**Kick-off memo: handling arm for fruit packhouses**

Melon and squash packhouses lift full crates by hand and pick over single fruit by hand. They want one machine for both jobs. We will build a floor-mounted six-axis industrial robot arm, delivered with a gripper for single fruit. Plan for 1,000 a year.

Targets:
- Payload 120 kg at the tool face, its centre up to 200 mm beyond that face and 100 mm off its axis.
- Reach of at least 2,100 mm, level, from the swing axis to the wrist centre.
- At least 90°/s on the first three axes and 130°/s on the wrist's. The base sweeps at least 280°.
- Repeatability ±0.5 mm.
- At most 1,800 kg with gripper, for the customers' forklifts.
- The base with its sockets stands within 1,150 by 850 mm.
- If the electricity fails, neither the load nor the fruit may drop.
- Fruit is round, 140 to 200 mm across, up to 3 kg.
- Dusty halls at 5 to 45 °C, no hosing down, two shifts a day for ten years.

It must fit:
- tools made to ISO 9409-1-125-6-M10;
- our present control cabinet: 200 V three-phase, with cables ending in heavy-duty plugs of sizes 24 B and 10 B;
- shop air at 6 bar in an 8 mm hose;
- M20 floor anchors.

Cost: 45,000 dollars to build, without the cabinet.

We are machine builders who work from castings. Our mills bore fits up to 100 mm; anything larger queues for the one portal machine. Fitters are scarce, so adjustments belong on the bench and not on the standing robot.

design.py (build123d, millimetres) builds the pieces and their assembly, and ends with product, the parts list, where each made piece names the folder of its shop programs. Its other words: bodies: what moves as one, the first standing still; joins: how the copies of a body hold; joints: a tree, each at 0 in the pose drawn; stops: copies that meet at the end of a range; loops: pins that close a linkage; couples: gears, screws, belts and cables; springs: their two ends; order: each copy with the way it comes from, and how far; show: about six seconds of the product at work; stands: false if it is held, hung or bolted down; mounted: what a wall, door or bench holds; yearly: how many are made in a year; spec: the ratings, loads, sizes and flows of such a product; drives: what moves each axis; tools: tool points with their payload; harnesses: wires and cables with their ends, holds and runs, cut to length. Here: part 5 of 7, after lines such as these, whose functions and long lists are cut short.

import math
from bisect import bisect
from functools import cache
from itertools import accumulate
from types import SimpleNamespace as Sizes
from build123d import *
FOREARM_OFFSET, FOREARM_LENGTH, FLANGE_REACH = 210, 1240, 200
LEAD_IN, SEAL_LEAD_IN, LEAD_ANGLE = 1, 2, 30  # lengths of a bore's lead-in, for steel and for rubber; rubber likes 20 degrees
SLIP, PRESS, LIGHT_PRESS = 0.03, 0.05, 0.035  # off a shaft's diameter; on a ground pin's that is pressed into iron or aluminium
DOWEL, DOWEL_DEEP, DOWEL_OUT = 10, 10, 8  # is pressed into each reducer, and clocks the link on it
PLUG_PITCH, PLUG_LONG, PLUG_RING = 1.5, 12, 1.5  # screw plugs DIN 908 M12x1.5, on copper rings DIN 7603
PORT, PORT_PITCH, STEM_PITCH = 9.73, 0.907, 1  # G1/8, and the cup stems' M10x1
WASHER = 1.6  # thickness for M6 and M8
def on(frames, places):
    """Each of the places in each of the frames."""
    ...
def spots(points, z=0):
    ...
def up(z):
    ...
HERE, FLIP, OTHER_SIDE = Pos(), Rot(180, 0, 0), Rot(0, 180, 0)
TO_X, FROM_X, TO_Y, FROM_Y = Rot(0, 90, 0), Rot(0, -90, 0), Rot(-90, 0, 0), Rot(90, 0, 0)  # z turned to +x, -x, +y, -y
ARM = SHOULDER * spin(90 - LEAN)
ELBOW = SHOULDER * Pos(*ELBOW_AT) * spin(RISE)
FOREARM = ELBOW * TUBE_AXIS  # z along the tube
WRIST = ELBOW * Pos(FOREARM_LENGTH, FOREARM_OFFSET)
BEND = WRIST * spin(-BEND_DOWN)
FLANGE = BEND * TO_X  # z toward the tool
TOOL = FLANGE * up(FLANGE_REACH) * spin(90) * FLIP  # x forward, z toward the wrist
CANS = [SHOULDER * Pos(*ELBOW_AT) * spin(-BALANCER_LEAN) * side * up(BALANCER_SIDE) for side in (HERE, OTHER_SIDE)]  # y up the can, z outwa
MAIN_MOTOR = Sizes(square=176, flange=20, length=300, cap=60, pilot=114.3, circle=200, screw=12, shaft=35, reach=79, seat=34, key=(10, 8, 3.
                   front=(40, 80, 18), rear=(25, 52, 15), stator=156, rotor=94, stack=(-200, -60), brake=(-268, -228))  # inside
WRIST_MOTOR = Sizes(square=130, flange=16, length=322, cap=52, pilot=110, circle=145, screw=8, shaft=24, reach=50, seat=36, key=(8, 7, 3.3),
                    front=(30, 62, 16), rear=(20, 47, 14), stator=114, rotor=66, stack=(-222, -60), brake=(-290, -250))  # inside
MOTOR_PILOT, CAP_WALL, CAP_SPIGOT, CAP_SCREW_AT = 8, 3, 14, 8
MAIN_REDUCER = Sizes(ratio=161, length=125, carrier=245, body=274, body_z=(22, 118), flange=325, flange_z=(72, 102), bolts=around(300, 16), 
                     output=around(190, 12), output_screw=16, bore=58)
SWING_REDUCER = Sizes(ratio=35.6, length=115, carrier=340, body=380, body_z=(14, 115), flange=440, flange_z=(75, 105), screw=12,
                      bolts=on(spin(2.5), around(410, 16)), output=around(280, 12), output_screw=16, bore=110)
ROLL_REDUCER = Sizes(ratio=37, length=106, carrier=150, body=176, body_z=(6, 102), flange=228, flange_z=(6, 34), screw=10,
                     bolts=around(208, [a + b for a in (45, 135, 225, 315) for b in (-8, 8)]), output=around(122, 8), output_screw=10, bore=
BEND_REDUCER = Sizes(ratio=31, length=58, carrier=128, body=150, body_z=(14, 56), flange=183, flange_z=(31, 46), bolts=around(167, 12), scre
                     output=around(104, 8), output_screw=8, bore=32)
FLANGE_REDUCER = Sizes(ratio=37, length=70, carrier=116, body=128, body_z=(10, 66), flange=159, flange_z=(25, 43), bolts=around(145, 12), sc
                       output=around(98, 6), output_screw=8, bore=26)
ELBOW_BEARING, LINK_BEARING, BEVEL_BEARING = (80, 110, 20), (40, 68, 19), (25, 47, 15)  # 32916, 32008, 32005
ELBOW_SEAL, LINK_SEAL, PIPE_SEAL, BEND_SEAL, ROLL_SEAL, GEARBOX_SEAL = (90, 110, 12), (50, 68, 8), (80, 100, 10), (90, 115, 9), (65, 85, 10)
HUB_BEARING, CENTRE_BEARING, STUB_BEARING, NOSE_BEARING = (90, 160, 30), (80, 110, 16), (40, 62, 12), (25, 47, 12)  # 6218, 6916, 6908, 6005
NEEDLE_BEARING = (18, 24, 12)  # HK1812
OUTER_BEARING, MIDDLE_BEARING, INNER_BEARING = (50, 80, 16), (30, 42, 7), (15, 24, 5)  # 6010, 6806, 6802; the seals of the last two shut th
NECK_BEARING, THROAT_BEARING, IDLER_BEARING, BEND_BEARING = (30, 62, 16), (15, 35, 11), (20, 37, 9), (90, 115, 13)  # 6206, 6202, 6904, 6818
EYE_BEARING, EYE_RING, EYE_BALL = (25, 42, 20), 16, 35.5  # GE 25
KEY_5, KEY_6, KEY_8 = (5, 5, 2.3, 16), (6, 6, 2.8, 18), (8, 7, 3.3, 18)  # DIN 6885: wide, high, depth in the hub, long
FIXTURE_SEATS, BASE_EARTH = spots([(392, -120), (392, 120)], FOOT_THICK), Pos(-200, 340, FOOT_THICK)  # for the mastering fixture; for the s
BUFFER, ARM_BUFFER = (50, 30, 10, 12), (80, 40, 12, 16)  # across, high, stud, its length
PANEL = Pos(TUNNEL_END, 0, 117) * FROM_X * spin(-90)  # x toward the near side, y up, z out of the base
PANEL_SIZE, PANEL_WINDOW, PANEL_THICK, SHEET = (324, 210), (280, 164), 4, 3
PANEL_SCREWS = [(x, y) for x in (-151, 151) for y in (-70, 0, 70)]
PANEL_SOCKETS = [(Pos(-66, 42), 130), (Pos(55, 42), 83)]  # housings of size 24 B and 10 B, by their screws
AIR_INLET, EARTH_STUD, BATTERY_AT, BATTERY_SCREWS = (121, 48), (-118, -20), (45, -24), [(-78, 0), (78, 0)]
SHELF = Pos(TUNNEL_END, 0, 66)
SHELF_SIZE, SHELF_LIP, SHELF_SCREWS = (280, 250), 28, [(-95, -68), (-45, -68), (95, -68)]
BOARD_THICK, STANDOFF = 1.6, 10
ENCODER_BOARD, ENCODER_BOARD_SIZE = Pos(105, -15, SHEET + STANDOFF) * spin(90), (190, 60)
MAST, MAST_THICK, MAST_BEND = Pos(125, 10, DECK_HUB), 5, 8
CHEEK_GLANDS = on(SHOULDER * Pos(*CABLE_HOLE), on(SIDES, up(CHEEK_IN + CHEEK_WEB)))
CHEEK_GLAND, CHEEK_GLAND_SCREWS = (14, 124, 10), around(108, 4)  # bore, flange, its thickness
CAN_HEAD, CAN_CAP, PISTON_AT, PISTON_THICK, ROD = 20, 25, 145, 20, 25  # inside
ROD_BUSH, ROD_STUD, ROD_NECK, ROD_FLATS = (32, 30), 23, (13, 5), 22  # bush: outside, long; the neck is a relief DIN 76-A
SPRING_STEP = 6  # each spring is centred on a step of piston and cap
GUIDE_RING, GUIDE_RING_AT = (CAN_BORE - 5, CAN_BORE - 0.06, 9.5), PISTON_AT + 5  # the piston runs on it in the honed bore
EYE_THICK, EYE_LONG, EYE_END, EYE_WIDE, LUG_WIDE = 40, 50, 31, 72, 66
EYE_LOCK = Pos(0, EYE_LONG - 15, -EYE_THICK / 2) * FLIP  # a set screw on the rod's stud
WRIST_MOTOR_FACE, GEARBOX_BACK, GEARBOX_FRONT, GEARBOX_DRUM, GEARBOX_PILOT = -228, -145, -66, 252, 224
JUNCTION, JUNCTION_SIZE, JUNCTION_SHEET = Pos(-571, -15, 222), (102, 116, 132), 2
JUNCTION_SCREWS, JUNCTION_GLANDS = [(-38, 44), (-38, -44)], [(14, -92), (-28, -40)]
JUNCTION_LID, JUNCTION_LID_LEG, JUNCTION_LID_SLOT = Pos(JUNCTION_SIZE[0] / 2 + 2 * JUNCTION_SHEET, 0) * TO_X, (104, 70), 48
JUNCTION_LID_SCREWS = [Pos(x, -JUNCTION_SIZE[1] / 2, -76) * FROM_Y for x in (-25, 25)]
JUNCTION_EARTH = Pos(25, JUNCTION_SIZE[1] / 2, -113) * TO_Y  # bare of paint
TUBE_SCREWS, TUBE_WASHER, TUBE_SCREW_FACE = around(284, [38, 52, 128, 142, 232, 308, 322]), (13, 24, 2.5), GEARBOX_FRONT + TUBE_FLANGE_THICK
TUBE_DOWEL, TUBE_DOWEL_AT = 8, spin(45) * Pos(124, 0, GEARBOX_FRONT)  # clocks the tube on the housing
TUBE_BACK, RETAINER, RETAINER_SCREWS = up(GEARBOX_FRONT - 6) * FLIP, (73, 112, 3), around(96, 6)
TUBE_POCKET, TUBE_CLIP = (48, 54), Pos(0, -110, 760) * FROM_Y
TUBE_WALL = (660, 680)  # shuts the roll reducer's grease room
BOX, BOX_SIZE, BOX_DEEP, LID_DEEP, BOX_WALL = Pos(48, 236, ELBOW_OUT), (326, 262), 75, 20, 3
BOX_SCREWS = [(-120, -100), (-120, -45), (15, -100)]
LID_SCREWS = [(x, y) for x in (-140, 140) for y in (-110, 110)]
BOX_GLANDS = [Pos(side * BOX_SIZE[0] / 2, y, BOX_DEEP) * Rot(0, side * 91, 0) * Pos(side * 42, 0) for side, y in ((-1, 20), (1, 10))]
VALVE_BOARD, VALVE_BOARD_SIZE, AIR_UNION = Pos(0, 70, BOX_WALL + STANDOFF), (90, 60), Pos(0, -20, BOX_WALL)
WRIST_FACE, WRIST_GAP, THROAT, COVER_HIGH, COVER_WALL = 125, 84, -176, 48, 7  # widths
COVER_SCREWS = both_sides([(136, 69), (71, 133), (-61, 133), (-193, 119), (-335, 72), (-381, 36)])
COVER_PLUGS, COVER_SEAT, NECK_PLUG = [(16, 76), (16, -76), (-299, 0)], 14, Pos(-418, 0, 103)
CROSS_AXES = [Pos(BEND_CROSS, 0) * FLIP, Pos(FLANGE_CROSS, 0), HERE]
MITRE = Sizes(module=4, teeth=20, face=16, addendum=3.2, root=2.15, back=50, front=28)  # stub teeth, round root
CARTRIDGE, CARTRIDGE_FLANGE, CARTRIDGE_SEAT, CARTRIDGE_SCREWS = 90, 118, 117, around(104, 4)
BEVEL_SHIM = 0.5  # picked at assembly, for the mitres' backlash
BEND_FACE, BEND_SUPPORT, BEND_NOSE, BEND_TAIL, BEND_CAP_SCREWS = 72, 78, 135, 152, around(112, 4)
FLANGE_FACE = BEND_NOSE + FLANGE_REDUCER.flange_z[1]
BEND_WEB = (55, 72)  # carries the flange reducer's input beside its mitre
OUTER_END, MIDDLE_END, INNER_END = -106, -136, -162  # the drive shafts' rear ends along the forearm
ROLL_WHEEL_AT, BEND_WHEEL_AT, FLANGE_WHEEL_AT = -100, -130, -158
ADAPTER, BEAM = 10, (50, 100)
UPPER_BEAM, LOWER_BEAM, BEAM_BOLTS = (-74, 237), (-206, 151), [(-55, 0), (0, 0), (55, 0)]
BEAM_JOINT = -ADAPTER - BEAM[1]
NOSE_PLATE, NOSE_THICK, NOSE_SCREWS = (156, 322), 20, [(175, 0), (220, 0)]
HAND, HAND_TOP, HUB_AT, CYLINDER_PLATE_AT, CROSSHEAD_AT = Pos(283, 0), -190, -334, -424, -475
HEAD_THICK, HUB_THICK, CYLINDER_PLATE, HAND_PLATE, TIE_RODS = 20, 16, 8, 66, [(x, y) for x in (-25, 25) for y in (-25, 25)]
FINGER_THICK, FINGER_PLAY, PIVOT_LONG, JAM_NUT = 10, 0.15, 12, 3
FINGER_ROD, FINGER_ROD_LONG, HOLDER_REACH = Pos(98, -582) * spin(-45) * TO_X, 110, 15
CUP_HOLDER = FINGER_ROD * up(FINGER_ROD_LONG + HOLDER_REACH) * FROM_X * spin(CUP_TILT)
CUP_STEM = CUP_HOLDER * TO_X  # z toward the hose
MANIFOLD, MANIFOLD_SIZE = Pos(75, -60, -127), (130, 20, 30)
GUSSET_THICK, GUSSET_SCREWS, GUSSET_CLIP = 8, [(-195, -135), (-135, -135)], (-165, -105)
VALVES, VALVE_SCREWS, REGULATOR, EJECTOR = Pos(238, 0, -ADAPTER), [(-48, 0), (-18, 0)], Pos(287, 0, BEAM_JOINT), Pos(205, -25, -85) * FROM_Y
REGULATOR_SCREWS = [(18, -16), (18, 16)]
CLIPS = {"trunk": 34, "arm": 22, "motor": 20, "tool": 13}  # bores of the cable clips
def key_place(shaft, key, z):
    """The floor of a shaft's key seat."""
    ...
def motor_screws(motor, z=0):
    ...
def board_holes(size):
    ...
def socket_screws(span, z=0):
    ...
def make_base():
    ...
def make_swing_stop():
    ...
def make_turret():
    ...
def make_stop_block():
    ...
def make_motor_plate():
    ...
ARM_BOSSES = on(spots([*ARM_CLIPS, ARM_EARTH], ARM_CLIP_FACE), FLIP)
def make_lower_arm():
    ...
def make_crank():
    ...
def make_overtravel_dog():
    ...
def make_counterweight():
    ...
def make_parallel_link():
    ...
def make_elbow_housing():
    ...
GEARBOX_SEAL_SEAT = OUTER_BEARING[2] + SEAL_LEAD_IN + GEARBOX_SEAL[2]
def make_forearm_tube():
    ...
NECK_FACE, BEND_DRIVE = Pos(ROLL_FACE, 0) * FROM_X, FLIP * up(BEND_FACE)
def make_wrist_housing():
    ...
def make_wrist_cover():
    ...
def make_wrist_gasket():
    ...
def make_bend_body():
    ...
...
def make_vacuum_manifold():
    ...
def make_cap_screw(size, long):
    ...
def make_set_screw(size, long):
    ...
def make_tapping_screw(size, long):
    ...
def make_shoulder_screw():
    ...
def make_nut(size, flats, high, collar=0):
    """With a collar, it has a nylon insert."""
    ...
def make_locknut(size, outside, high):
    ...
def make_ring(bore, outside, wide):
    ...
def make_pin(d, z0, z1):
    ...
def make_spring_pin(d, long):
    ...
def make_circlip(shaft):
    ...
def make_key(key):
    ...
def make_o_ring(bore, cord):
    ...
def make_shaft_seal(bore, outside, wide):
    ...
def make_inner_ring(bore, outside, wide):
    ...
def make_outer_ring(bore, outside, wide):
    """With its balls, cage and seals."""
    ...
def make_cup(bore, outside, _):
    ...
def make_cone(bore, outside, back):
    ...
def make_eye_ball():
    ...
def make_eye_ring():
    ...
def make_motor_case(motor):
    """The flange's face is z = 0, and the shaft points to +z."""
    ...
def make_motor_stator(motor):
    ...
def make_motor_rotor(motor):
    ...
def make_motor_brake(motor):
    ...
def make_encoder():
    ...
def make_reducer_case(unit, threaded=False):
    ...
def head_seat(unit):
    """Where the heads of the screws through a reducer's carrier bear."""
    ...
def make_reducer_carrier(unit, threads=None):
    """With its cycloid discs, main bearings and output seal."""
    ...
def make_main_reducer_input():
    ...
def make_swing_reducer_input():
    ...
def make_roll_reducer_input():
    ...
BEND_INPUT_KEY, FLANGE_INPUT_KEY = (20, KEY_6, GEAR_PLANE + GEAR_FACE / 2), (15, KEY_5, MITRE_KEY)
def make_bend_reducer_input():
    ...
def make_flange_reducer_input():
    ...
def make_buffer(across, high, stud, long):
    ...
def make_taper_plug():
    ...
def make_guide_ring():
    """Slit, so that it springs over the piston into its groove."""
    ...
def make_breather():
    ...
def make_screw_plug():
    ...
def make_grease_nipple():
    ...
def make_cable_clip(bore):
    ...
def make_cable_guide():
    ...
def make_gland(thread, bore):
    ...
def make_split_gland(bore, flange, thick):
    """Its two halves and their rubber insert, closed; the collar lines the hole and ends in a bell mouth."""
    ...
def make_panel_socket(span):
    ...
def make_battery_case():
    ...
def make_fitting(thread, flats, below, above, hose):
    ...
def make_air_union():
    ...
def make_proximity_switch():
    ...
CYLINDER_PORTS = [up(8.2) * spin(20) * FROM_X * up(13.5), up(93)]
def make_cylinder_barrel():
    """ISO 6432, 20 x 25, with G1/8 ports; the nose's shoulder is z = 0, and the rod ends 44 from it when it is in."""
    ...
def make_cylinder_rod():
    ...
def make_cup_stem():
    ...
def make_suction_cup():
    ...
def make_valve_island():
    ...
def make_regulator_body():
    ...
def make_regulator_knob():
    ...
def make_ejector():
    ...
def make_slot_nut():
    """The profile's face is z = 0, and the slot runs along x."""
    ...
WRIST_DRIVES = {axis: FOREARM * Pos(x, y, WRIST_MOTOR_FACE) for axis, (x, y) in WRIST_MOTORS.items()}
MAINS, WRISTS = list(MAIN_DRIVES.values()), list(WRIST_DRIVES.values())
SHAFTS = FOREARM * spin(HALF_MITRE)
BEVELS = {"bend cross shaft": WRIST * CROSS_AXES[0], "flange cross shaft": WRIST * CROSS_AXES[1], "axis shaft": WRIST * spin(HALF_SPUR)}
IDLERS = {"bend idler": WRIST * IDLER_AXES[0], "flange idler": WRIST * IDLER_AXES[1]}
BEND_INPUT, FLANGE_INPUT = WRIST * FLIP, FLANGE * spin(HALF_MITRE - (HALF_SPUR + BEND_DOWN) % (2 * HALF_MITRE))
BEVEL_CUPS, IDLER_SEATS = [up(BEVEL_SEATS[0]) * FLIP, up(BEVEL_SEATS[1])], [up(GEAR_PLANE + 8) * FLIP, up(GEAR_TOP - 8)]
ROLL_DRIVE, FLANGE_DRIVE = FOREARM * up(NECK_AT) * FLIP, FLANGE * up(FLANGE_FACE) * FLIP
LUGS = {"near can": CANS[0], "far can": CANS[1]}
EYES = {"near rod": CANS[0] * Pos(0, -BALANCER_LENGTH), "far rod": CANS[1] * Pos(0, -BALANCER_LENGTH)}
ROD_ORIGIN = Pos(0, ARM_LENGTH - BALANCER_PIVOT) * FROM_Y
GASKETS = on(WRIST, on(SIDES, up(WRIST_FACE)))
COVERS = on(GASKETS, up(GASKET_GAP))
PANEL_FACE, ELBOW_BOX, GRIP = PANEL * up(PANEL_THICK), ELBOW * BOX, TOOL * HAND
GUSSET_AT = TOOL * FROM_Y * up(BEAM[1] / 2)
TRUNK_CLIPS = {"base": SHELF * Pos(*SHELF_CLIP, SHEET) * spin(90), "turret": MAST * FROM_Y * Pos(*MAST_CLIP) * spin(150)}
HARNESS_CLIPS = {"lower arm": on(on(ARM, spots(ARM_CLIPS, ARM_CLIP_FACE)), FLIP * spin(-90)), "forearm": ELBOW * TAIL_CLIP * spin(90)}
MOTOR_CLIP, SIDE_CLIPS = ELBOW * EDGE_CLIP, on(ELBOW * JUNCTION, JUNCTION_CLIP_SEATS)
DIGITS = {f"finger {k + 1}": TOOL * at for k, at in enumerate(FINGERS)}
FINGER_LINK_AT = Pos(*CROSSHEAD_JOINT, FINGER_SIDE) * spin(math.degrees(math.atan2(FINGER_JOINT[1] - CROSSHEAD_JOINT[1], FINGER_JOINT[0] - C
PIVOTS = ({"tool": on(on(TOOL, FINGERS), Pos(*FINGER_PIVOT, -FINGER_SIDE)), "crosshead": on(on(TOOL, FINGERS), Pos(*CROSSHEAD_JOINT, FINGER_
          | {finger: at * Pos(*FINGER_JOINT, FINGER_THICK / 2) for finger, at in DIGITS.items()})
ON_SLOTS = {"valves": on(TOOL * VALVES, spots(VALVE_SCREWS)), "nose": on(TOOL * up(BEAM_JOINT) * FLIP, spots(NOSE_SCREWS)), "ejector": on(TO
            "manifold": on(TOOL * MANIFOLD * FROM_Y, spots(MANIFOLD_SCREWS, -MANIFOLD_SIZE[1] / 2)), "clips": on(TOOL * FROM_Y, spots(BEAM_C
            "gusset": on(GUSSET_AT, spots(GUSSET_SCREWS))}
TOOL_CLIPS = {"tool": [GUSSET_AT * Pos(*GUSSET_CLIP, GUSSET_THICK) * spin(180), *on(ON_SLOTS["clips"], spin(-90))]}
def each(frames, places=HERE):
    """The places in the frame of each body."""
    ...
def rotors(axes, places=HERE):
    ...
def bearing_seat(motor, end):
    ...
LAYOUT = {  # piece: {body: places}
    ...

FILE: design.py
    "Outer balancer spring": each(LUGS, Pos(0, -CAP_AT) * TO_Y),
    "Inner balancer spring": each(LUGS, Pos(0, SPRING_STEP - CAP_AT) * TO_Y),
    "Balancer rod": each(EYES, ROD_ORIGIN),
    "Balancer piston": each(EYES, ROD_ORIGIN),
    "Piston guide ring": each(EYES, ROD_ORIGIN * up(GUIDE_RING_AT)),
    "Piston nut": each(EYES, ROD_ORIGIN * up(PISTON_AT) * FLIP),
    "Rod eye": EYES,
    "Eye set screw": each(EYES, EYE_LOCK),
    "Eye bearing outer ring": LUGS | EYES,
    "Eye bearing inner ring": {"forearm": CANS, "turret": list(EYES.values())},
    "Eye washer": each({"forearm": CANS, "turret": list(EYES.values())}, up(EYE_BEARING[2] / 2)),
    "Eye screw": each({"forearm": CANS, "turret": list(EYES.values())}, up(EYE_THICK / 2)),
    "Wrist motor case": {"forearm": WRISTS},
    "Wrist motor stator": {"forearm": WRISTS},
    "Wrist motor brake": {"forearm": WRISTS},
    "Wrist motor encoder": {"forearm": on(WRISTS, up(-WRIST_MOTOR.length - CAP_SPIGOT) * FLIP)},
    "Wrist motor rotor": rotors(WRIST_DRIVES),
    "Wrist motor front outer ring": {"forearm": on(WRISTS, bearing_seat(WRIST_MOTOR, 0))},
    "Wrist motor front inner ring": rotors(WRIST_DRIVES, bearing_seat(WRIST_MOTOR, 0)),
    "Wrist motor rear outer ring": {"forearm": on(WRISTS, bearing_seat(WRIST_MOTOR, 1))},
    "Wrist motor rear inner ring": rotors(WRIST_DRIVES, bearing_seat(WRIST_MOTOR, 1)),
    "Wrist encoder cap": {"forearm": on(WRISTS, up(-WRIST_MOTOR.length) * FLIP)},
    "Wrist cap screw": {"forearm": on(on(WRISTS, up(-WRIST_MOTOR.length - CAP_SCREW_AT)), cap_screws(WRIST_MOTOR))},
    "Wrist motor O-ring": {"forearm": on(WRISTS, up(3.7))},
    "Wrist motor screw": {"forearm": on(on(WRISTS, FLIP), motor_screws(WRIST_MOTOR, WRIST_MOTOR.flange))},
    "Roll pinion": rotors(["roll"], up(-WRIST_MOTOR_FACE)),
    "Bend pinion": rotors(["bend"], up(-WRIST_MOTOR_FACE)),
    "Flange pinion": rotors(["flange"], up(-WRIST_MOTOR_FACE)),
    "Wrist pinion washer": rotors(WRIST_DRIVES, up(WRIST_MOTOR.reach)),
    "Forearm tube": {"forearm": FOREARM},
    "Roll seal": {"forearm": FOREARM * up(TUBE_WALL[1] - ROLL_SEAL[2] - SEAL_LEAD_IN)},
    "Gearbox seal": {"forearm": FOREARM * TUBE_BACK * up(-GEARBOX_SEAL_SEAT)},
    "Forearm screw": {"forearm": on(FOREARM * up(TUBE_SCREW_FACE + TUBE_WASHER[2]), TUBE_SCREWS)},
    "Forearm washer": {"forearm": on(FOREARM * up(TUBE_SCREW_FACE), TUBE_SCREWS)},
    "Forearm dowel": {"forearm": FOREARM * TUBE_DOWEL_AT * up(-DOWEL_DEEP)},
    "Bearing retainer": {"forearm": FOREARM * TUBE_BACK},
    "Retainer screw": {"forearm": on(FOREARM * TUBE_BACK * up(RETAINER[2]), RETAINER_SCREWS)},
    "Outer shaft": {"outer shaft": SHAFTS},
    "Middle shaft": {"middle shaft": SHAFTS},
    "Inner shaft": {"inner shaft": SHAFTS},
    "Needle bearing": {"middle shaft": SHAFTS * up(STUB_BEARING_AT)},
    "Middle stub": {"middle shaft": SHAFTS},
    "Inner stub": {"inner shaft": SHAFTS},
    "Roll wheel": {"outer shaft": SHAFTS},
    "Bend wheel": {"bend wheel": SHAFTS},
    "Flange wheel": {"flange wheel": SHAFTS},
    "Outer shaft bearing outer ring": {"forearm": FOREARM * up(GEARBOX_FRONT - 6)},
    "Outer shaft bearing inner ring": {"outer shaft": FOREARM * up(GEARBOX_FRONT - 6)},
    "Middle shaft bearing outer ring": {"outer shaft": FOREARM * up(OUTER_END)},
    "Middle shaft bearing inner ring": {"middle shaft": FOREARM * up(OUTER_END)},
    "Inner shaft bearing outer ring": {"middle shaft": FOREARM * up(MIDDLE_END)},
    "Inner shaft bearing inner ring": {"inner shaft": FOREARM * up(MIDDLE_END)},
    "Neck bearing outer ring": {"wrist": FOREARM * up(MIDDLE_SHOULDER)},
    "Neck bearing inner ring": {"middle shaft": FOREARM * up(MIDDLE_SHOULDER)},
    "Stub bearing outer ring": {"wrist": FOREARM * up(STUB_BEARING_AT)},
    "Stub bearing inner ring": {"middle shaft": FOREARM * up(STUB_BEARING_AT)},
    "Throat bearing outer ring": {"wrist": FOREARM * up(FLANGE_APEX + MITRE.back)},
    "Throat bearing inner ring": {"inner shaft": FOREARM * up(FLANGE_APEX + MITRE.back)},
    "Middle shaft spacer": {"middle shaft": SHAFTS * up(OUTER_END - 2)},
    "Inner shaft spacer": {"inner shaft": SHAFTS * up(MIDDLE_END - 2)},
    "Key 5x5": {"inner shaft": [SHAFTS * key_place(*key) for key in INNER_KEYS], "flange input": FLANGE_INPUT * key_place(*FLANGE_INPUT_KEY)},
    "Key 6x6": {"outer shaft": [SHAFTS * key_place(*key) for key in OUTER_KEYS], "middle shaft": [SHAFTS * key_place(*key) for key in MIDDLE_KEYS],
                "bend input": BEND_INPUT * key_place(*BEND_INPUT_KEY)},
    "Key 8x7": each(BEVELS, key_place(25, KEY_8, BEVEL_KEY)),
    "Circlip 15": {"inner shaft": SHAFTS * up(FLANGE_WHEEL_AT) * FLIP, "flange input": FLANGE_INPUT * up(MITRE.front) * FLIP},
    "Circlip 20": {"wrist": on(list(IDLERS.values()), up(GEAR_TOP + 1)), "bend input": BEND_INPUT * up(GEAR_TOP + 2)},
    "Circlip 30": {"middle shaft": [SHAFTS * up(BEND_WHEEL_AT) * FLIP, SHAFTS * up(BEND_APEX - MITRE.front)]},
    "Circlip 50": {"outer shaft": FOREARM * up(ROLL_WHEEL_AT) * FLIP},
    "Roll reducer case": {"forearm": ROLL_DRIVE},
    "Roll reducer carrier": {"wrist": ROLL_DRIVE},
    "Roll reducer input": {"outer shaft": SHAFTS},
    "Roll case screw": {"forearm": on(ROLL_DRIVE * up(ROLL_REDUCER.flange_z[1] + 22), ROLL_REDUCER.bolts)},
    "Roll carrier screw": {"wrist": on(ROLL_DRIVE * up(head_seat(ROLL_REDUCER)), ROLL_REDUCER.output)},
    "Wrist housing": {"wrist": WRIST},
    "Wrist gasket": {"wrist": GASKETS},
    "Wrist cover": {"wrist": COVERS},
    "Wrist cover screw": {"wrist": on(COVERS, spots(COVER_SCREWS, COVER_SEAT))},
    "Neck sleeve": {"wrist": FOREARM},
    "Bend mitre gear": {"middle shaft": SHAFTS * up(BEND_APEX) * FLIP},
    "Flange mitre gear": {"inner shaft": SHAFTS * up(FLANGE_APEX), "flange input": FLANGE_INPUT},
    "Bearing cartridge": {"wrist": on(WRIST, CROSS_AXES)},
    "Cartridge screw": {"wrist": on(on(WRIST, CROSS_AXES), on(up(WRIST_FACE), CARTRIDGE_SCREWS))},
    "Bevel bearing cup": {"wrist": on(list(BEVELS.values()), BEVEL_CUPS)},
    "Bevel bearing cone": each(BEVELS, BEVEL_CUPS),
    "Bevel shaft": BEVELS,
    "Bevel shim": each(BEVELS, up(MITRE.back)),
    "Wrist spur": {body.replace("axis shaft", "axis spur"): at for body, at in BEVELS.items()},
    "Bevel washer": each(BEVELS, up(GEAR_TOP - BEVEL_WASHER[2])),
    "Bevel locknut": each(BEVELS, up(GEAR_TOP)),
    "Idler pin": {"wrist": list(IDLERS.values())},
    "Idler bearing outer ring": each(IDLERS, IDLER_SEATS),
    "Idler bearing inner ring": {"wrist": on(list(IDLERS.values()), IDLER_SEATS)},
    "Wrist idler": IDLERS,
    "Bend input wheel": {"bend input": BEND_INPUT},
    "Bend reducer case": {"wrist": WRIST * BEND_DRIVE},
    "Bend reducer carrier": {"bend body": BEND * BEND_DRIVE},
    "Bend reducer input": {"bend input": BEND_INPUT},
    "Bend case screw": {"wrist": on(WRIST * BEND_DRIVE * up(BEND_REDUCER.flange_z[1]), BEND_REDUCER.bolts)},
    "Bend carrier screw": {"bend body": on(BEND * BEND_DRIVE * up(head_seat(BEND_REDUCER)), BEND_REDUCER.output)},
    "Bend body": {"bend body": BEND},
    "Bend bearing outer ring": {"bend body": WRIST * up(BEND_SUPPORT - 23)},
    "Bend bearing inner ring": {"wrist": WRIST * up(BEND_SUPPORT - 23)},
    "Bend seal": {"bend body": WRIST * up(BEND_SUPPORT) * FLIP},
    "Nose bearing outer ring": {"bend body": FLANGE * up(BEND_WEB[1] - NOSE_BEARING[2])},
    "Nose bearing inner ring": {"flange input": FLANGE * up(BEND_WEB[1] - NOSE_BEARING[2])},
    "Bend cap": {"bend body": BEND * FROM_X * up(BEND_TAIL)},
    "Bend cap screw": {"bend body": on(BEND * FROM_X * up(BEND_TAIL + 4.5), BEND_CAP_SCREWS)},
    "Flange reducer case": {"bend body": FLANGE_DRIVE},
    "Flange reducer carrier": {"tool": FLANGE_DRIVE},
    "Flange reducer input": {"flange input": FLANGE_INPUT},
    "Flange case screw": {"bend body": on(FLANGE_DRIVE * up(FLANGE_REDUCER.flange_z[0]) * FLIP, FLANGE_REDUCER.bolts)},
    "Tool flange": {"tool": FLANGE * up(FLANGE_FACE)},
    "Tool flange screw": {"tool": on(FLANGE * up(FLANGE_REACH - 9), TOOL_FLANGE_SCREWS)},
    "Connector panel": {"base": PANEL},
    "Panel screw": {"base": on(PANEL_FACE, spots(PANEL_SCREWS, WASHER))},
    "Contact washer": {"base": on(PANEL_FACE, spots(PANEL_SCREWS))},
    "Panel shelf": {"base": SHELF},
    "Shelf screw": {"base": on(PANEL_FACE, spots(SHELF_SCREWS))},
    "Shelf nut": {"base": on(on(PANEL, spots(SHELF_SCREWS, -SHEET)), FLIP)},
    "Panel socket": {"base": PANEL_FACE * PANEL_SOCKETS[0][0]},
    "Signal socket": {"base": PANEL_FACE * PANEL_SOCKETS[1][0]},
    "Socket screw": {"base": [PANEL_FACE * at * hole for at, span in PANEL_SOCKETS for hole in socket_screws(span, 4)] + on(PANEL_FACE * Pos(*BATTERY_AT), spots(BATTERY_SCREWS, 4))},
    "Battery case": {"base": PANEL_FACE * Pos(*BATTERY_AT)},
    "Air inlet": {"base": PANEL_FACE * Pos(*AIR_INLET)},
    "Air inlet nut": {"base": PANEL * Pos(*AIR_INLET) * FLIP},
    "Earth screw": {"base": PANEL * Pos(*EARTH_STUD, -1) * FLIP, "forearm": ELBOW * JUNCTION * JUNCTION_EARTH * up(-JUNCTION_SHEET - 1) * FLIP},
    "Earth nut": {"base": PANEL_FACE * Pos(*EARTH_STUD), "forearm": ELBOW * JUNCTION * JUNCTION_EARTH},
    "Arm earth screw": {"lower arm": ARM * ARM_BOSSES[-1] * up(1)},
    "Base earth washer": {"base": BASE_EARTH},
    "Base earth screw": {"base": BASE_EARTH * up(WASHER)},
    "Board spacer": {"base": on(SHELF * ENCODER_BOARD, spots(board_holes(ENCODER_BOARD_SIZE), -STANDOFF))},
    "Encoder board": {"base": SHELF * ENCODER_BOARD},
    "Encoder board screw": {"base": on(SHELF * ENCODER_BOARD, spots(board_holes(ENCODER_BOARD_SIZE), BOARD_THICK))},
    "Trunk clip": TRUNK_CLIPS,
    "Harness clip": HARNESS_CLIPS,
    "Motor cable clip": {"forearm": [MOTOR_CLIP, SIDE_CLIPS[0]]},
    "Tool cable clip": TOOL_CLIPS | {"forearm": SIDE_CLIPS[1]},
    "Cable guide": {"forearm": FOREARM * TUBE_CLIP},

    "Cheek gland": {"turret": CHEEK_GLANDS},
    "Cheek gland screw": {"turret": on(on(CHEEK_GLANDS, up(CHEEK_GLAND[2])), CHEEK_GLAND_SCREWS)},
    "Trunk clip screw": each(TRUNK_CLIPS, up(2)),
    "Trunk clip nut": {"base": TRUNK_CLIPS["base"] * up(-SHEET) * FLIP, "turret": TRUNK_CLIPS["turret"] * up(-MAST_THICK) * FLIP},
    "Harness clip screw": each(HARNESS_CLIPS, up(2)),
    "Motor cable clip screw": {"forearm": MOTOR_CLIP * up(2)},
    "Tool cable clip screw": each(TOOL_CLIPS, up(2)),
    "Junction box": {"forearm": ELBOW * JUNCTION},
    "Junction lid": {"forearm": ELBOW * JUNCTION * JUNCTION_LID},
    "Junction lid screw": {"forearm": on(on(ELBOW * JUNCTION, JUNCTION_LID_SCREWS), up(JUNCTION_SHEET))},
    "Junction clip screw": {"forearm": on(SIDE_CLIPS, up(2))},
    "Junction clip nut": {"forearm": on(SIDE_CLIPS, up(-JUNCTION_SHEET) * FLIP)},
    "Junction spacer": {"forearm": on(ELBOW * JUNCTION, spots(JUNCTION_SCREWS, -JUNCTION_SHEET - SPACERS["junction"]))},
    "Junction screw": {"forearm": on(ELBOW * JUNCTION, spots(JUNCTION_SCREWS))},
    "Large gland": {"forearm": ELBOW * JUNCTION * JUNCTION_OUTLETS[0]},
    "Large gland nut": {"forearm": ELBOW * JUNCTION * JUNCTION_OUTLETS[0] * up(-JUNCTION_SHEET) * FLIP},
    "Small gland": {"forearm": [ELBOW * JUNCTION * JUNCTION_OUTLETS[1], *on(ELBOW_BOX, BOX_GLANDS)]},
    "Small gland nut": {"forearm": [ELBOW * JUNCTION * JUNCTION_OUTLETS[1] * up(-JUNCTION_SHEET) * FLIP, *on(on(ELBOW_BOX, BOX_GLANDS), up(-BOX_WALL) * FLIP)]},
    "Elbow box": {"forearm": ELBOW_BOX * BOX_TRAY},
    "Box lid": {"forearm": ELBOW_BOX * up(BOX_DEEP)},
    "Box washer": {"forearm": on(ELBOW_BOX, spots(BOX_SCREWS, BOX_WALL))},
    "Box screw": {"forearm": on(ELBOW_BOX, spots(BOX_SCREWS, BOX_WALL + WASHER))},
    "Lid screw": {"forearm": on(ELBOW_BOX, spots(LID_SCREWS, BOX_DEEP + LID_DEEP))},
    "Valve board": {"forearm": ELBOW_BOX * VALVE_BOARD},
    "Valve board screw": {"forearm": on(ELBOW_BOX * VALVE_BOARD, spots(board_holes(VALVE_BOARD_SIZE), BOARD_THICK))},
    "Air tap": {"forearm": ELBOW_BOX * AIR_UNION},
    "Air tap screw": {"forearm": ELBOW_BOX * AIR_UNION * up(-BOX_WALL) * FLIP},
    "Adapter plate": {"tool": TOOL},
    "Adapter screw": {"tool": on(TOOL * up(-ADAPTER) * FLIP, ADAPTER_SCREWS)},
    "Adapter dowel": {"tool": TOOL * Pos(*ADAPTER_DOWEL, 11) * FLIP},
    "Upper beam": {"tool": TOOL * up(BEAM_JOINT + BEAM[1] / 2)},
    "Lower beam": {"tool": TOOL * up(BEAM_JOINT - BEAM[0] / 2)},
    "Beam washer": {"tool": on(TOOL * up(BEAM_JOINT - BEAM[0]) * FLIP, spots(BEAM_BOLTS))},
    "Beam bolt": {"tool": on(TOOL * up(BEAM_JOINT - BEAM[0]) * FLIP, spots(BEAM_BOLTS, WASHER))},
    "Slot nut": {"tool": sum(ON_SLOTS.values(), [])},
    "Nose plate": {"tool": GRIP * up(STEM_TOP)},
    "Nose screw": {"tool": on(ON_SLOTS["nose"], up(NOSE_THICK))},
    "Cable gusset": {"tool": GUSSET_AT},
    "Gusset screw": {"tool": on(ON_SLOTS["gusset"], up(GUSSET_THICK))},
    "Valve island": {"tool": TOOL * VALVES},
    "Valve screw": {"tool": on(ON_SLOTS["valves"], up(26))},
    "Vacuum ejector": {"tool": TOOL * EJECTOR},
    "Ejector screw": {"tool": on(ON_SLOTS["ejector"], up(6))},
    "Regulator body": {"tool": TOOL * REGULATOR},
    "Regulator bonnet": {"tool": TOOL * REGULATOR * up(36) * TO_X},
    "Regulator lock ring": {"tool": TOOL * REGULATOR * up(36) * TO_X * up(66)},
    "Regulator screw": {"tool": on(TOOL * REGULATOR * FLIP, spots(REGULATOR_SCREWS, NOSE_THICK))},
    "Vacuum manifold": {"tool": TOOL * MANIFOLD},
    "Manifold screw": {"tool": on(ON_SLOTS["manifold"], up(MANIFOLD_SIZE[1]))},
    "Manifold fitting": {"tool": on(TOOL * MANIFOLD, [*MANIFOLD_OUTLETS, MANIFOLD_INLET])},
    "Hand stem": {"tool": GRIP},
    "Hand head": {"tool": GRIP * up(HAND_TOP - HEAD_THICK)},
    "Finger hub": {"tool": GRIP * up(HUB_AT)},
    "Cylinder plate": {"tool": GRIP * up(CYLINDER_PLATE_AT - CYLINDER_PLATE)},
    "Upper spacer": {"tool": on(GRIP, spots(TIE_RODS, HUB_AT + HUB_THICK / 2))},
    "Lower spacer": {"tool": on(GRIP, spots(TIE_RODS, CYLINDER_PLATE_AT))},
    "Tie rod": {"tool": on(GRIP, spots(TIE_RODS, HAND_TOP + 8))},
    "Tie rod nut": {"tool": on(on(GRIP, [up(HAND_TOP), up(CYLINDER_PLATE_AT - CYLINDER_PLATE) * FLIP]), spots(TIE_RODS))},
    "Cylinder barrel": {"tool": GRIP * up(CYLINDER_PLATE_AT)},
    "Cylinder rod": {"crosshead": GRIP * up(CYLINDER_PLATE_AT)},
    "Cylinder nut": {"tool": GRIP * up(CYLINDER_PLATE_AT - CYLINDER_PLATE) * FLIP},
    "Cylinder fitting": {"tool": on(GRIP * up(CYLINDER_PLATE_AT), CYLINDER_PORTS)},
    "Crosshead": {"crosshead": GRIP * up(CROSSHEAD_AT)},
    "Crosshead nut": {"crosshead": GRIP * up(CROSSHEAD_AT + HUB_THICK / 2)},
    "Finger": DIGITS,
    "Finger link": {f"{finger} link": at * FINGER_LINK_AT for finger, at in DIGITS.items()},
    "Finger pivot washer": each(PIVOTS, up(PIVOT_LONG - WASHER)),
    "Finger pivot screw": PIVOTS,
    "Finger rod": each(DIGITS, FINGER_ROD),
    "Finger rod pin": each(DIGITS, FINGER_ROD * FINGER_PIN_AT),
    "Finger rod nut": each(DIGITS, FINGER_ROD * up(FINGER_ROD_LONG - JAM_NUT)),
    "Cup holder": each(DIGITS, CUP_HOLDER),
    "Cup stem": each(DIGITS, CUP_STEM),
    "Suction cup": each(DIGITS, CUP_STEM),
}


def stands(name):
    return [(body, at) for body, places in LAYOUT[name].items() for at in on(HERE, places)]


def placed(name, piece):
    return [at * piece for _, at in stands(name)]


if __name__ == "__main__":
    assembly = Compound(children=[
        *placed("Base", make_base()),  # Base
        *placed("Pipe seal", make_shaft_seal(*PIPE_SEAL)),  # Pipe seal
        *placed("Swing stop", make_swing_stop()),  # Swing stop
        *placed("Swing stop screw", make_cap_screw(16, 55)),  # Swing stop screw
        *placed("Stop buffer", make_buffer(*BUFFER)),  # Stop buffer
        *placed("Arm buffer", make_buffer(*ARM_BUFFER)),  # Arm buffer
        *placed("Link dowel", make_pin(DOWEL, 0, DOWEL_DEEP + DOWEL_OUT)),  # Link dowel
        *placed("Swing reducer case", make_reducer_case(SWING_REDUCER)),  # Swing reducer case
        *placed("Swing reducer carrier", make_reducer_carrier(SWING_REDUCER, SWING_THREADS)),  # Swing reducer carrier
        *placed("Swing reducer input", make_swing_reducer_input()),  # Swing reducer input
        *placed("Swing carrier screw", make_cap_screw(16, 65)),  # Swing carrier screw
        *placed("Centre gear", make_centre_gear()),  # Centre gear
        *placed("Centre gear screw", make_cap_screw(8, 40)),  # Centre gear screw
        *placed("Centre bearing outer ring", make_outer_ring(*CENTRE_BEARING)),  # Centre bearing outer ring
        *placed("Centre bearing inner ring", make_inner_ring(*CENTRE_BEARING)),  # Centre bearing inner ring
        *placed("Turret", make_turret()),  # Turret
        *placed("Turret hub screw", make_cap_screw(12, 50)),  # Turret hub screw
        *placed("Cable pipe", make_cable_pipe()),  # Cable pipe
        *placed("Pipe bush", make_pipe_bush()),  # Pipe bush
        *placed("Cable mast", make_cable_mast()),  # Cable mast
        *placed("Mast screw", make_cap_screw(6, 16)),  # Mast screw
        *placed("Stop block", make_stop_block()),  # Stop block
        *placed("Stop block screw", make_cap_screw(12, 75)),  # Stop block screw
        *placed("Main motor case", make_motor_case(MAIN_MOTOR)),  # Main motor case
        *placed("Main motor stator", make_motor_stator(MAIN_MOTOR)),  # Main motor stator
        *placed("Main motor brake", make_motor_brake(MAIN_MOTOR)),  # Main motor brake
        *placed("Main motor encoder", make_encoder()),  # Main motor encoder
        *placed("Main motor rotor", make_motor_rotor(MAIN_MOTOR)),  # Main motor rotor
        *placed("Main motor front outer ring", make_outer_ring(*MAIN_MOTOR.front)),  # Main motor front outer ring
        *placed("Main motor front inner ring", make_inner_ring(*MAIN_MOTOR.front)),  # Main motor front inner ring
        *placed("Main motor rear outer ring", make_outer_ring(*MAIN_MOTOR.rear)),  # Main motor rear outer ring
        *placed("Main motor rear inner ring", make_inner_ring(*MAIN_MOTOR.rear)),  # Main motor rear inner ring
        *placed("Main encoder cap", make_main_encoder_cap()),  # Main encoder cap
        *placed("Main cap screw", make_cap_screw(4, 10)),  # Main cap screw
        *placed("Main motor O-ring", make_o_ring(110, 2.5)),  # Main motor O-ring
        *placed("Main motor screw", make_cap_screw(12, 35)),  # Main motor screw
        *placed("Swing pinion", make_swing_pinion()),  # Swing pinion
        *placed("Swing pinion washer", make_ring(9, 48, 4)),  # Swing pinion washer
        *placed("Pinion screw", make_cap_screw(8, 20)),  # Pinion screw
        *placed("Main reducer case", make_reducer_case(MAIN_REDUCER)),  # Main reducer case
        *placed("Main reducer carrier", make_reducer_carrier(MAIN_REDUCER)),  # Main reducer carrier
        *placed("Main reducer input gear", make_main_reducer_input()),  # Main reducer input gear
        *placed("Input gear screw", make_cap_screw(8, 80)),  # Input gear screw
        *placed("Main reducer O-ring", make_o_ring(MAIN_REDUCER.body - 5, 3)),  # Main reducer O-ring
        *placed("Main carrier screw", make_cap_screw(16, 140)),  # Main carrier screw
        *placed("Motor plate", make_motor_plate()),  # Motor plate
        *placed("Motor plate screw", make_cap_screw(12, 90)),  # Motor plate screw
        *placed("Plug ring", make_ring(12.2, 16, PLUG_RING)),  # Plug ring
        *placed("Grease plug", make_screw_plug()),  # Grease plug
        *placed("Grease nipple", make_grease_nipple()),  # Grease nipple
        *placed("Drain plug", make_taper_plug()),  # Drain plug
        *placed("Blanking screw", make_cap_screw(6, 10)),  # Blanking screw
        *placed("Lower arm", make_lower_arm()),  # Lower arm
        *placed("Arm cover", make_arm_cover()),  # Arm cover
        *placed("Arm cover screw", make_cap_screw(6, 12)),  # Arm cover screw
        *placed("Overtravel switch", make_proximity_switch()),  # Overtravel switch
        *placed("Switch screw", make_cap_screw(4, 30)),  # Switch screw
        *placed("Crank", make_crank()),  # Crank
        *placed("Overtravel dog", make_overtravel_dog()),  # Overtravel dog
        *placed("Dog screw", make_cap_screw(6, 16)),  # Dog screw
        *placed("Hub bearing outer ring", make_outer_ring(*HUB_BEARING)),  # Hub bearing outer ring
        *placed("Hub bearing inner ring", make_inner_ring(*HUB_BEARING)),  # Hub bearing inner ring
        *placed("Counterweight", make_counterweight()),  # Counterweight
        *placed("Counterweight screw", make_cap_screw(16, 90)),  # Counterweight screw
        *placed("Parallel link", make_parallel_link()),  # Parallel link
        *placed("Link bearing cup", make_cup(*LINK_BEARING)),  # Link bearing cup
        *placed("Link bearing cone", make_cone(*LINK_BEARING)),  # Link bearing cone
        *placed("Link seal", make_shaft_seal(*LINK_SEAL)),  # Link seal
        *placed("Link pin", make_link_pin()),  # Link pin
        *placed("Link pin screw", make_cap_screw(8, 25)),  # Link pin screw
        *placed("Pin sleeve", make_pin_sleeve()),  # Pin sleeve
        *placed("Cone spacer", make_cone_spacer()),  # Cone spacer
        *placed("Pin locknut", make_locknut(40, 58, 12)),  # Pin locknut
        *placed("Elbow bearing cup", make_cup(*ELBOW_BEARING)),  # Elbow bearing cup
        *placed("Elbow bearing cone", make_cone(*ELBOW_BEARING)),  # Elbow bearing cone
        *placed("Elbow seal", make_shaft_seal(*ELBOW_SEAL)),  # Elbow seal
        *placed("Elbow housing", make_elbow_housing()),  # Elbow housing
        *placed("Elbow trunnion", make_elbow_trunnion()),  # Elbow trunnion
        *placed("Elbow shaft", make_elbow_shaft()),  # Elbow shaft
        *placed("Elbow spacer", make_elbow_spacer()),  # Elbow spacer
        *placed("Elbow locknut", make_locknut(*ELBOW_NUT)),  # Elbow locknut
        *placed("Trunnion screw", make_cap_screw(10, 30)),  # Trunnion screw
        *placed("Balancer stud", make_balancer_stud()),  # Balancer stud
        *placed("Stud locknut", make_locknut(40, 58, 12)),  # Stud locknut
        *placed("Balancer can", make_balancer_can()),  # Balancer can
        *placed("Can head", make_can_head()),  # Can head
        *placed("Can lug", make_can_lug()),  # Can lug
        *placed("Can cap", make_can_cap()),  # Can cap
        *placed("Rod bush", make_ring(ROD + 0.06, *ROD_BUSH)),  # Rod bush
        *placed("Can breather", make_breather()),  # Can breather
        *placed("Outer balancer spring", make_outer_balancer_spring()),  # Outer balancer spring
        *placed("Inner balancer spring", make_inner_balancer_spring()),  # Inner balancer spring
        *placed("Balancer rod", make_balancer_rod()),  # Balancer rod
        *placed("Balancer piston", make_balancer_piston()),  # Balancer piston
        *placed("Piston guide ring", make_guide_ring()),  # Piston guide ring
        *placed("Piston nut", make_nut(16, 24, 14.8, 4.8)),  # Piston nut
        *placed("Rod eye", make_rod_eye()),  # Rod eye
        *placed("Eye set screw", make_set_screw(6, 12)),  # Eye set screw
        *placed("Eye bearing outer ring", make_eye_ring()),  # Eye bearing outer ring
        *placed("Eye bearing inner ring", make_eye_ball()),  # Eye bearing inner ring
        *placed("Eye washer", make_eye_washer()),  # Eye washer
        *placed("Eye screw", make_cap_screw(10, 25)),  # Eye screw
        *placed("Wrist motor case", make_motor_case(WRIST_MOTOR)),  # Wrist motor case
        *placed("Wrist motor stator", make_motor_stator(WRIST_MOTOR)),  # Wrist motor stator
        *placed("Wrist motor brake", make_motor_brake(WRIST_MOTOR)),  # Wrist motor brake
        *placed("Wrist motor encoder", make_encoder()),  # Wrist motor encoder
        *placed("Wrist motor rotor", make_motor_rotor(WRIST_MOTOR)),  # Wrist motor rotor
        *placed("Wrist motor front outer ring", make_outer_ring(*WRIST_MOTOR.front)),  # Wrist motor front outer ring
        *placed("Wrist motor front inner ring", make_inner_ring(*WRIST_MOTOR.front)),  # Wrist motor front inner ring
        *placed("Wrist motor rear outer ring", make_outer_ring(*WRIST_MOTOR.rear)),  # Wrist motor rear outer ring
        *placed("Wrist motor rear inner ring", make_inner_ring(*WRIST_MOTOR.rear)),  # Wrist motor rear inner ring
        *placed("Wrist encoder cap", make_wrist_encoder_cap()),  # Wrist encoder cap
        *placed("Wrist cap screw", make_cap_screw(4, 10)),  # Wrist cap screw
        *placed("Wrist motor O-ring", make_o_ring(106, 2.5)),  # Wrist motor O-ring
        *placed("Wrist motor screw", make_cap_screw(8, 30)),  # Wrist motor screw
        *placed("Roll pinion", make_roll_pinion()),  # Roll pinion
        *placed("Bend pinion", make_bend_pinion()),  # Bend pinion
        *placed("Flange pinion", make_flange_pinion()),  # Flange pinion
        *placed("Wrist pinion washer", make_ring(9, 30, 4)),  # Wrist pinion washer
        *placed("Forearm tube", make_forearm_tube()),  # Forearm tube
        *placed("Roll seal", make_shaft_seal(*ROLL_SEAL)),  # Roll seal
        *placed("Gearbox seal", make_shaft_seal(*GEARBOX_SEAL)),  # Gearbox seal
        *placed("Forearm screw", make_cap_screw(12, 45)),  # Forearm screw
        *placed("Forearm washer", make_ring(*TUBE_WASHER)),  # Forearm washer
        *placed("Forearm dowel", make_pin(TUBE_DOWEL, 0, DOWEL_DEEP + DOWEL_OUT)),  # Forearm dowel
        *placed("Bearing retainer", make_bearing_retainer()),  # Bearing retainer
        *placed("Retainer screw", make_cap_screw(5, 12)),  # Retainer screw
        *placed("Outer shaft", make_outer_shaft()),  # Outer shaft
        *placed("Middle shaft", make_middle_shaft()),  # Middle shaft
        *placed("Inner shaft", make_inner_shaft()),  # Inner shaft
        *placed("Needle bearing", make_ring(NEEDLE_BEARING[0] + SLIP, *NEEDLE_BEARING[1:])),  # Needle bearing
        *placed("Middle stub", make_middle_stub()),  # Middle stub
        *placed("Inner stub", make_inner_stub()),  # Inner stub
        *placed("Roll wheel", make_roll_wheel()),  # Roll wheel
        *placed("Bend wheel", make_bend_wheel()),  # Bend wheel
        *placed("Flange wheel", make_flange_wheel()),  # Flange wheel
        *placed("Outer shaft bearing outer ring", make_outer_ring(*OUTER_BEARING)),  # Outer shaft bearing outer ring
        *placed("Outer shaft bearing inner ring", make_inner_ring(*OUTER_BEARING)),  # Outer shaft bearing inner ring
        *placed("Middle shaft bearing outer ring", make_outer_ring(*MIDDLE_BEARING)),  # Middle shaft bearing outer ring
        *placed("Middle shaft bearing inner ring", make_inner_ring(*MIDDLE_BEARING)),  # Middle shaft bearing inner ring
        *placed("Inner shaft bearing outer ring", make_outer_ring(*INNER_BEARING)),  # Inner shaft bearing outer ring
        *placed("Inner shaft bearing inner ring", make_inner_ring(*INNER_BEARING)),  # Inner shaft bearing inner ring
        *placed("Neck bearing outer ring", make_outer_ring(*NECK_BEARING)),  # Neck bearing outer ring
        *placed("Neck bearing inner ring", make_inner_ring(*NECK_BEARING)),  # Neck bearing inner ring
        *placed("Stub bearing outer ring", make_outer_ring(*STUB_BEARING)),  # Stub bearing outer ring
        *placed("Stub bearing inner ring", make_inner_ring(*STUB_BEARING)),  # Stub bearing inner ring
        *placed("Throat bearing outer ring", make_outer_ring(*THROAT_BEARING)),  # Throat bearing outer ring
        *placed("Throat bearing inner ring", make_inner_ring(*THROAT_BEARING)),  # Throat bearing inner ring
        *placed("Middle shaft spacer", make_ring(30.1, 36, 2)),  # Middle shaft spacer
        *placed("Inner shaft spacer", make_ring(15.1, 20, 2)),  # Inner shaft spacer
        *placed("Key 5x5", make_key(KEY_5)),  # Key 5x5
        *placed("Key 6x6", make_key(KEY_6)),  # Key 6x6
        *placed("Key 8x7", make_key(KEY_8)),  # Key 8x7
        *placed("Circlip 15", make_circlip(15)),  # Circlip 15
        *placed("Circlip 20", make_circlip(20)),  # Circlip 20
        *placed("Circlip 30", make_circlip(30)),  # Circlip 30
        *placed("Circlip 50", make_circlip(50)),  # Circlip 50
        *placed("Roll reducer case", make_reducer_case(ROLL_REDUCER, True)),  # Roll reducer case
        *placed("Roll reducer carrier", make_reducer_carrier(ROLL_REDUCER)),  # Roll reducer carrier
        *placed("Roll reducer input", make_roll_reducer_input()),  # Roll reducer input
        *placed("Roll case screw", make_cap_screw(10, 35)),  # Roll case screw
        *placed("Roll carrier screw", make_cap_screw(10, 120)),  # Roll carrier screw
        *placed("Wrist housing", make_wrist_housing()),  # Wrist housing
        *placed("Wrist gasket", make_wrist_gasket()),  # Wrist gasket
        *placed("Wrist cover", make_wrist_cover()),  # Wrist cover
        *placed("Wrist cover screw", make_cap_screw(6, 25)),  # Wrist cover screw
        *placed("Neck sleeve", make_neck_sleeve()),  # Neck sleeve
        *placed("Bend mitre gear", make_bend_mitre_gear()),  # Bend mitre gear
        *placed("Flange mitre gear", make_flange_mitre_gear()),  # Flange mitre gear
        *placed("Bearing cartridge", make_bearing_cartridge()),  # Bearing cartridge
        *placed("Cartridge screw", make_cap_screw(6, 20)),  # Cartridge screw
        *placed("Bevel bearing cup", make_cup(*BEVEL_BEARING)),  # Bevel bearing cup
        *placed("Bevel bearing cone", make_cone(*BEVEL_BEARING)),  # Bevel bearing cone
        *placed("Bevel shaft", make_bevel_shaft()),  # Bevel shaft
        *placed("Bevel shim", make_ring(25.05, 35, BEVEL_SHIM)),  # Bevel shim
        *placed("Wrist spur", make_wrist_spur()),  # Wrist spur
        *placed("Bevel washer", make_ring(*BEVEL_WASHER)),  # Bevel washer
        *placed("Bevel locknut", make_locknut(20, 32, 7.4)),  # Bevel locknut
        *placed("Idler pin", make_idler_pin()),  # Idler pin
        *placed("Idler bearing outer ring", make_outer_ring(*IDLER_BEARING)),  # Idler bearing outer ring
        *placed("Idler bearing inner ring", make_inner_ring(*IDLER_BEARING)),  # Idler bearing inner ring
        *placed("Wrist idler", make_wrist_idler()),  # Wrist idler
        *placed("Bend input wheel", make_bend_input_wheel()),  # Bend input wheel
        *placed("Bend reducer case", make_reducer_case(BEND_REDUCER)),  # Bend reducer case
        *placed("Bend reducer carrier", make_reducer_carrier(BEND_REDUCER)),  # Bend reducer carrier
        *placed("Bend reducer input", make_bend_reducer_input()),  # Bend reducer input
        *placed("Bend case screw", make_cap_screw(8, 30)),  # Bend case screw
        *placed("Bend carrier screw", make_cap_screw(8, 65)),  # Bend carrier screw
        *placed("Bend body", make_bend_body()),  # Bend body
        *placed("Bend bearing outer ring", make_outer_ring(*BEND_BEARING)),  # Bend bearing outer ring
        *placed("Bend bearing inner ring", make_inner_ring(*BEND_BEARING)),  # Bend bearing inner ring
        *placed("Bend seal", make_shaft_seal(*BEND_SEAL)),  # Bend seal
        *placed("Nose bearing outer ring", make_outer_ring(*NOSE_BEARING)),  # Nose bearing outer ring
        *placed("Nose bearing inner ring", make_inner_ring(*NOSE_BEARING)),  # Nose bearing inner ring
        *placed("Bend cap", make_bend_cap()),  # Bend cap
        *placed("Bend cap screw", make_cap_screw(5, 16)),  # Bend cap screw
        *placed("Flange reducer case", make_reducer_case(FLANGE_REDUCER)),  # Flange reducer case
        *placed("Flange reducer carrier", make_reducer_carrier(FLANGE_REDUCER, FLANGE_THREADS)),  # Flange reducer carrier
        *placed("Flange reducer input", make_flange_reducer_input()),  # Flange reducer input
        *placed("Flange case screw", make_cap_screw(6, 30)),  # Flange case screw
        *placed("Tool flange", make_tool_flange()),  # Tool flange
        *placed("Tool flange screw", make_cap_screw(8, 25)),  # Tool flange screw
        *placed("Connector panel", make_connector_panel()),  # Connector panel
        *placed("Panel screw", make_cap_screw(6, 16)),  # Panel screw
        *placed("Contact washer", make_ring(6.1, 14, WASHER)),  # Contact washer
        *placed("Panel shelf", make_panel_shelf()),  # Panel shelf
        *placed("Shelf screw", make_cap_screw(6, 16)),  # Shelf screw
        *placed("Shelf nut", make_nut(6, 10, 5.2, 1.8)),  # Shelf nut
        *placed("Panel socket", make_panel_socket(PANEL_SOCKETS[0][1])),  # Panel socket
        *placed("Signal socket", make_panel_socket(PANEL_SOCKETS[1][1])),  # Signal socket
        *placed("Socket screw", make_cap_screw(4, 8)),  # Socket screw
        *placed("Battery case", make_battery_case()),  # Battery case
        *placed("Air inlet", make_fitting(16, 19, 18, 18, 8)),  # Air inlet
        *placed("Air inlet nut", make_nut(16, 19, 2.5)),  # Air inlet nut
        *placed("Earth screw", make_cap_screw(6, 12)),  # Earth screw
        *placed("Earth nut", make_nut(6, 10, 5.2, 1.8)),  # Earth nut
        *placed("Arm earth screw", make_cap_screw(6, 10)),  # Arm earth screw
        *placed("Base earth washer", make_ring(8.2, 18, WASHER)),  # Base earth washer
        *placed("Base earth screw", make_cap_screw(8, 12)),  # Base earth screw
        *placed("Board spacer", make_ring(3.2, 6, STANDOFF)),  # Board spacer
        *placed("Encoder board", make_encoder_board()),  # Encoder board
        *placed("Encoder board screw", make_cap_screw(3, 16)),  # Encoder board screw
        *placed("Trunk clip", make_cable_clip(CLIPS["trunk"])),  # Trunk clip
        *placed("Harness clip", make_cable_clip(CLIPS["arm"])),  # Harness clip
        *placed("Motor cable clip", make_cable_clip(CLIPS["motor"])),  # Motor cable clip
        *placed("Tool cable clip", make_cable_clip(CLIPS["tool"])),  # Tool cable clip
        *placed("Cable guide", make_cable_guide()),  # Cable guide
        *placed("Cheek gland", make_split_gland(*CHEEK_GLAND)),  # Cheek gland
        *placed("Cheek gland screw", make_cap_screw(6, 20)),  # Cheek gland screw
        *placed("Trunk clip screw", make_cap_screw(6, 16)),  # Trunk clip screw
        *placed("Trunk clip nut", make_nut(6, 10, 5.2, 1.8)),  # Trunk clip nut
        *placed("Harness clip screw", make_cap_screw(6, 12)),  # Harness clip screw
        *placed("Motor cable clip screw", make_cap_screw(6, 12)),  # Motor cable clip screw
        *placed("Tool cable clip screw", make_cap_screw(6, 10)),  # Tool cable clip screw
        *placed("Junction box", make_junction_box()),  # Junction box
        *placed("Junction lid", make_junction_lid()),  # Junction lid
        *placed("Junction lid screw", make_cap_screw(4, 6)),  # Junction lid screw
        *placed("Junction clip screw", make_cap_screw(6, 12)),  # Junction clip screw
        *placed("Junction clip nut", make_nut(6, 10, 5.2, 1.8)),  # Junction clip nut
        *placed("Junction spacer", make_junction_spacer()),  # Junction spacer
        *placed("Junction screw", make_cap_screw(6, 150)),  # Junction screw
        *placed("Large gland", make_gland(32, CLIPS["motor"])),  # Large gland
        *placed("Large gland nut", make_nut(32, 36, 4)),  # Large gland nut
        *placed("Small gland", make_gland(20, CLIPS["tool"])),  # Small gland
        *placed("Small gland nut", make_nut(20, 24, 3)),  # Small gland nut
        *placed("Elbow box", make_elbow_box()),  # Elbow box
        *placed("Box lid", make_box_lid()),  # Box lid
        *placed("Box washer", make_ring(6.4, 18, WASHER)),  # Box washer
        *placed("Box screw", make_cap_screw(6, 16)),  # Box screw
        *placed("Lid screw", make_tapping_screw(4.2, 32)),  # Lid screw
        *placed("Valve board", make_valve_board()),  # Valve board
        *placed("Valve board screw", make_tapping_screw(2.9, 9.5)),  # Valve board screw
        *placed("Air tap", make_air_union()),  # Air tap
        *placed("Air tap screw", make_cap_screw(4, 10)),  # Air tap screw
        *placed("Adapter plate", make_adapter_plate()),  # Adapter plate
        *placed("Adapter screw", make_cap_screw(10, 20)),  # Adapter screw
        *placed("Adapter dowel", make_pin(10, 0, 20)),  # Adapter dowel
        *placed("Upper beam", make_upper_beam()),  # Upper beam
        *placed("Lower beam", make_lower_beam()),  # Lower beam
        *placed("Beam washer", make_ring(8.4, 16, WASHER)),  # Beam washer
        *placed("Beam bolt", make_cap_screw(8, 160)),  # Beam bolt
        *placed("Slot nut", make_slot_nut()),  # Slot nut
        *placed("Nose plate", make_nose_plate()),  # Nose plate
        *placed("Nose screw", make_cap_screw(6, 30)),  # Nose screw
        *placed("Cable gusset", make_cable_gusset()),  # Cable gusset
        *placed("Gusset screw", make_cap_screw(6, 20)),  # Gusset screw
        *placed("Valve island", make_valve_island()),  # Valve island
        *placed("Valve screw", make_cap_screw(6, 35)),  # Valve screw
        *placed("Vacuum ejector", make_ejector()),  # Vacuum ejector
        *placed("Ejector screw", make_cap_screw(6, 16)),  # Ejector screw
        *placed("Regulator body", make_regulator_body()),  # Regulator body
        *placed("Regulator bonnet", make_regulator_knob()),  # Regulator bonnet
        *placed("Regulator lock ring", make_ring(24, 36, 42)),  # Regulator lock ring
        *placed("Regulator screw", make_cap_screw(6, 30)),  # Regulator screw

        *placed("Vacuum manifold", make_vacuum_manifold()),  # Vacuum manifold
        *placed("Manifold screw", make_cap_screw(6, 30)),  # Manifold screw
        *placed("Manifold fitting", make_fitting(PORT, 14, 6, 21, 8)),  # Manifold fitting
        *placed("Hand stem", make_hand_stem()),  # Hand stem
        *placed("Hand head", make_hand_head()),  # Hand head
        *placed("Finger hub", make_finger_hub()),  # Finger hub
        *placed("Cylinder plate", make_cylinder_plate()),  # Cylinder plate
        *placed("Upper spacer", make_upper_spacer()),  # Upper spacer
        *placed("Lower spacer", make_lower_spacer()),  # Lower spacer
        *placed("Tie rod", make_pin(6, -260, 0)),  # Tie rod
        *placed("Tie rod nut", make_nut(6, 10, 5.2, 1.8)),  # Tie rod nut
        *placed("Cylinder barrel", make_cylinder_barrel()),  # Cylinder barrel
        *placed("Cylinder rod", make_cylinder_rod()),  # Cylinder rod
        *placed("Cylinder nut", make_nut(22, 28, 6)),  # Cylinder nut
        *placed("Cylinder fitting", make_fitting(PORT, 13, 5.5, 16.7, 4)),  # Cylinder fitting
        *placed("Crosshead", make_crosshead()),  # Crosshead
        *placed("Crosshead nut", make_nut(8, 13, 4)),  # Crosshead nut
        *placed("Finger", make_finger()),  # Finger
        *placed("Finger link", make_finger_link()),  # Finger link
        *placed("Finger pivot washer", make_ring(6.4, 12, WASHER)),  # Finger pivot washer
        *placed("Finger pivot screw", make_shoulder_screw()),  # Finger pivot screw
        *placed("Finger rod", make_finger_rod()),  # Finger rod
        *placed("Finger rod pin", make_spring_pin(FINGER_PIN, FINGER_THICK)),  # Finger rod pin
        *placed("Finger rod nut", make_nut(6, 10, JAM_NUT)),  # Finger rod nut
        *placed("Cup holder", make_cup_holder()),  # Cup holder
        *placed("Cup stem", make_cup_stem()),  # Cup stem
        *placed("Suction cup", make_suction_cup()),  # Suction cup
    ])

# ================================================================ what the product is made of
YELLOW, BLACK, RED, GREY, TAN = "#e6b70e paint", "black paint", "#cf2a3c plastic", "#d9d8d8 plastic", "#b79c86 paint"
IRON, DUCTILE, A356, AL6061 = "cast iron", "ductile iron", "aluminium A356", "aluminium 6061-T6"
S355, DC01, ALLOY, GEAR_STEEL = "structural steel S355", "steel DC01", "alloy steel 42CrMo4", "case-hardening steel 16MnCr5"
MAIN_SERVO = "AC servo motor 200 V 4.8 kW, 30 Nm to 1500 rpm, 3000 rpm at most, with 40 Nm spring brake and absolute encoder"
WRIST_SERVO = "AC servo motor 200 V 1.8 kW, 9 Nm to 1900 rpm, 3000 rpm at most, with 12 Nm spring brake and absolute encoder"
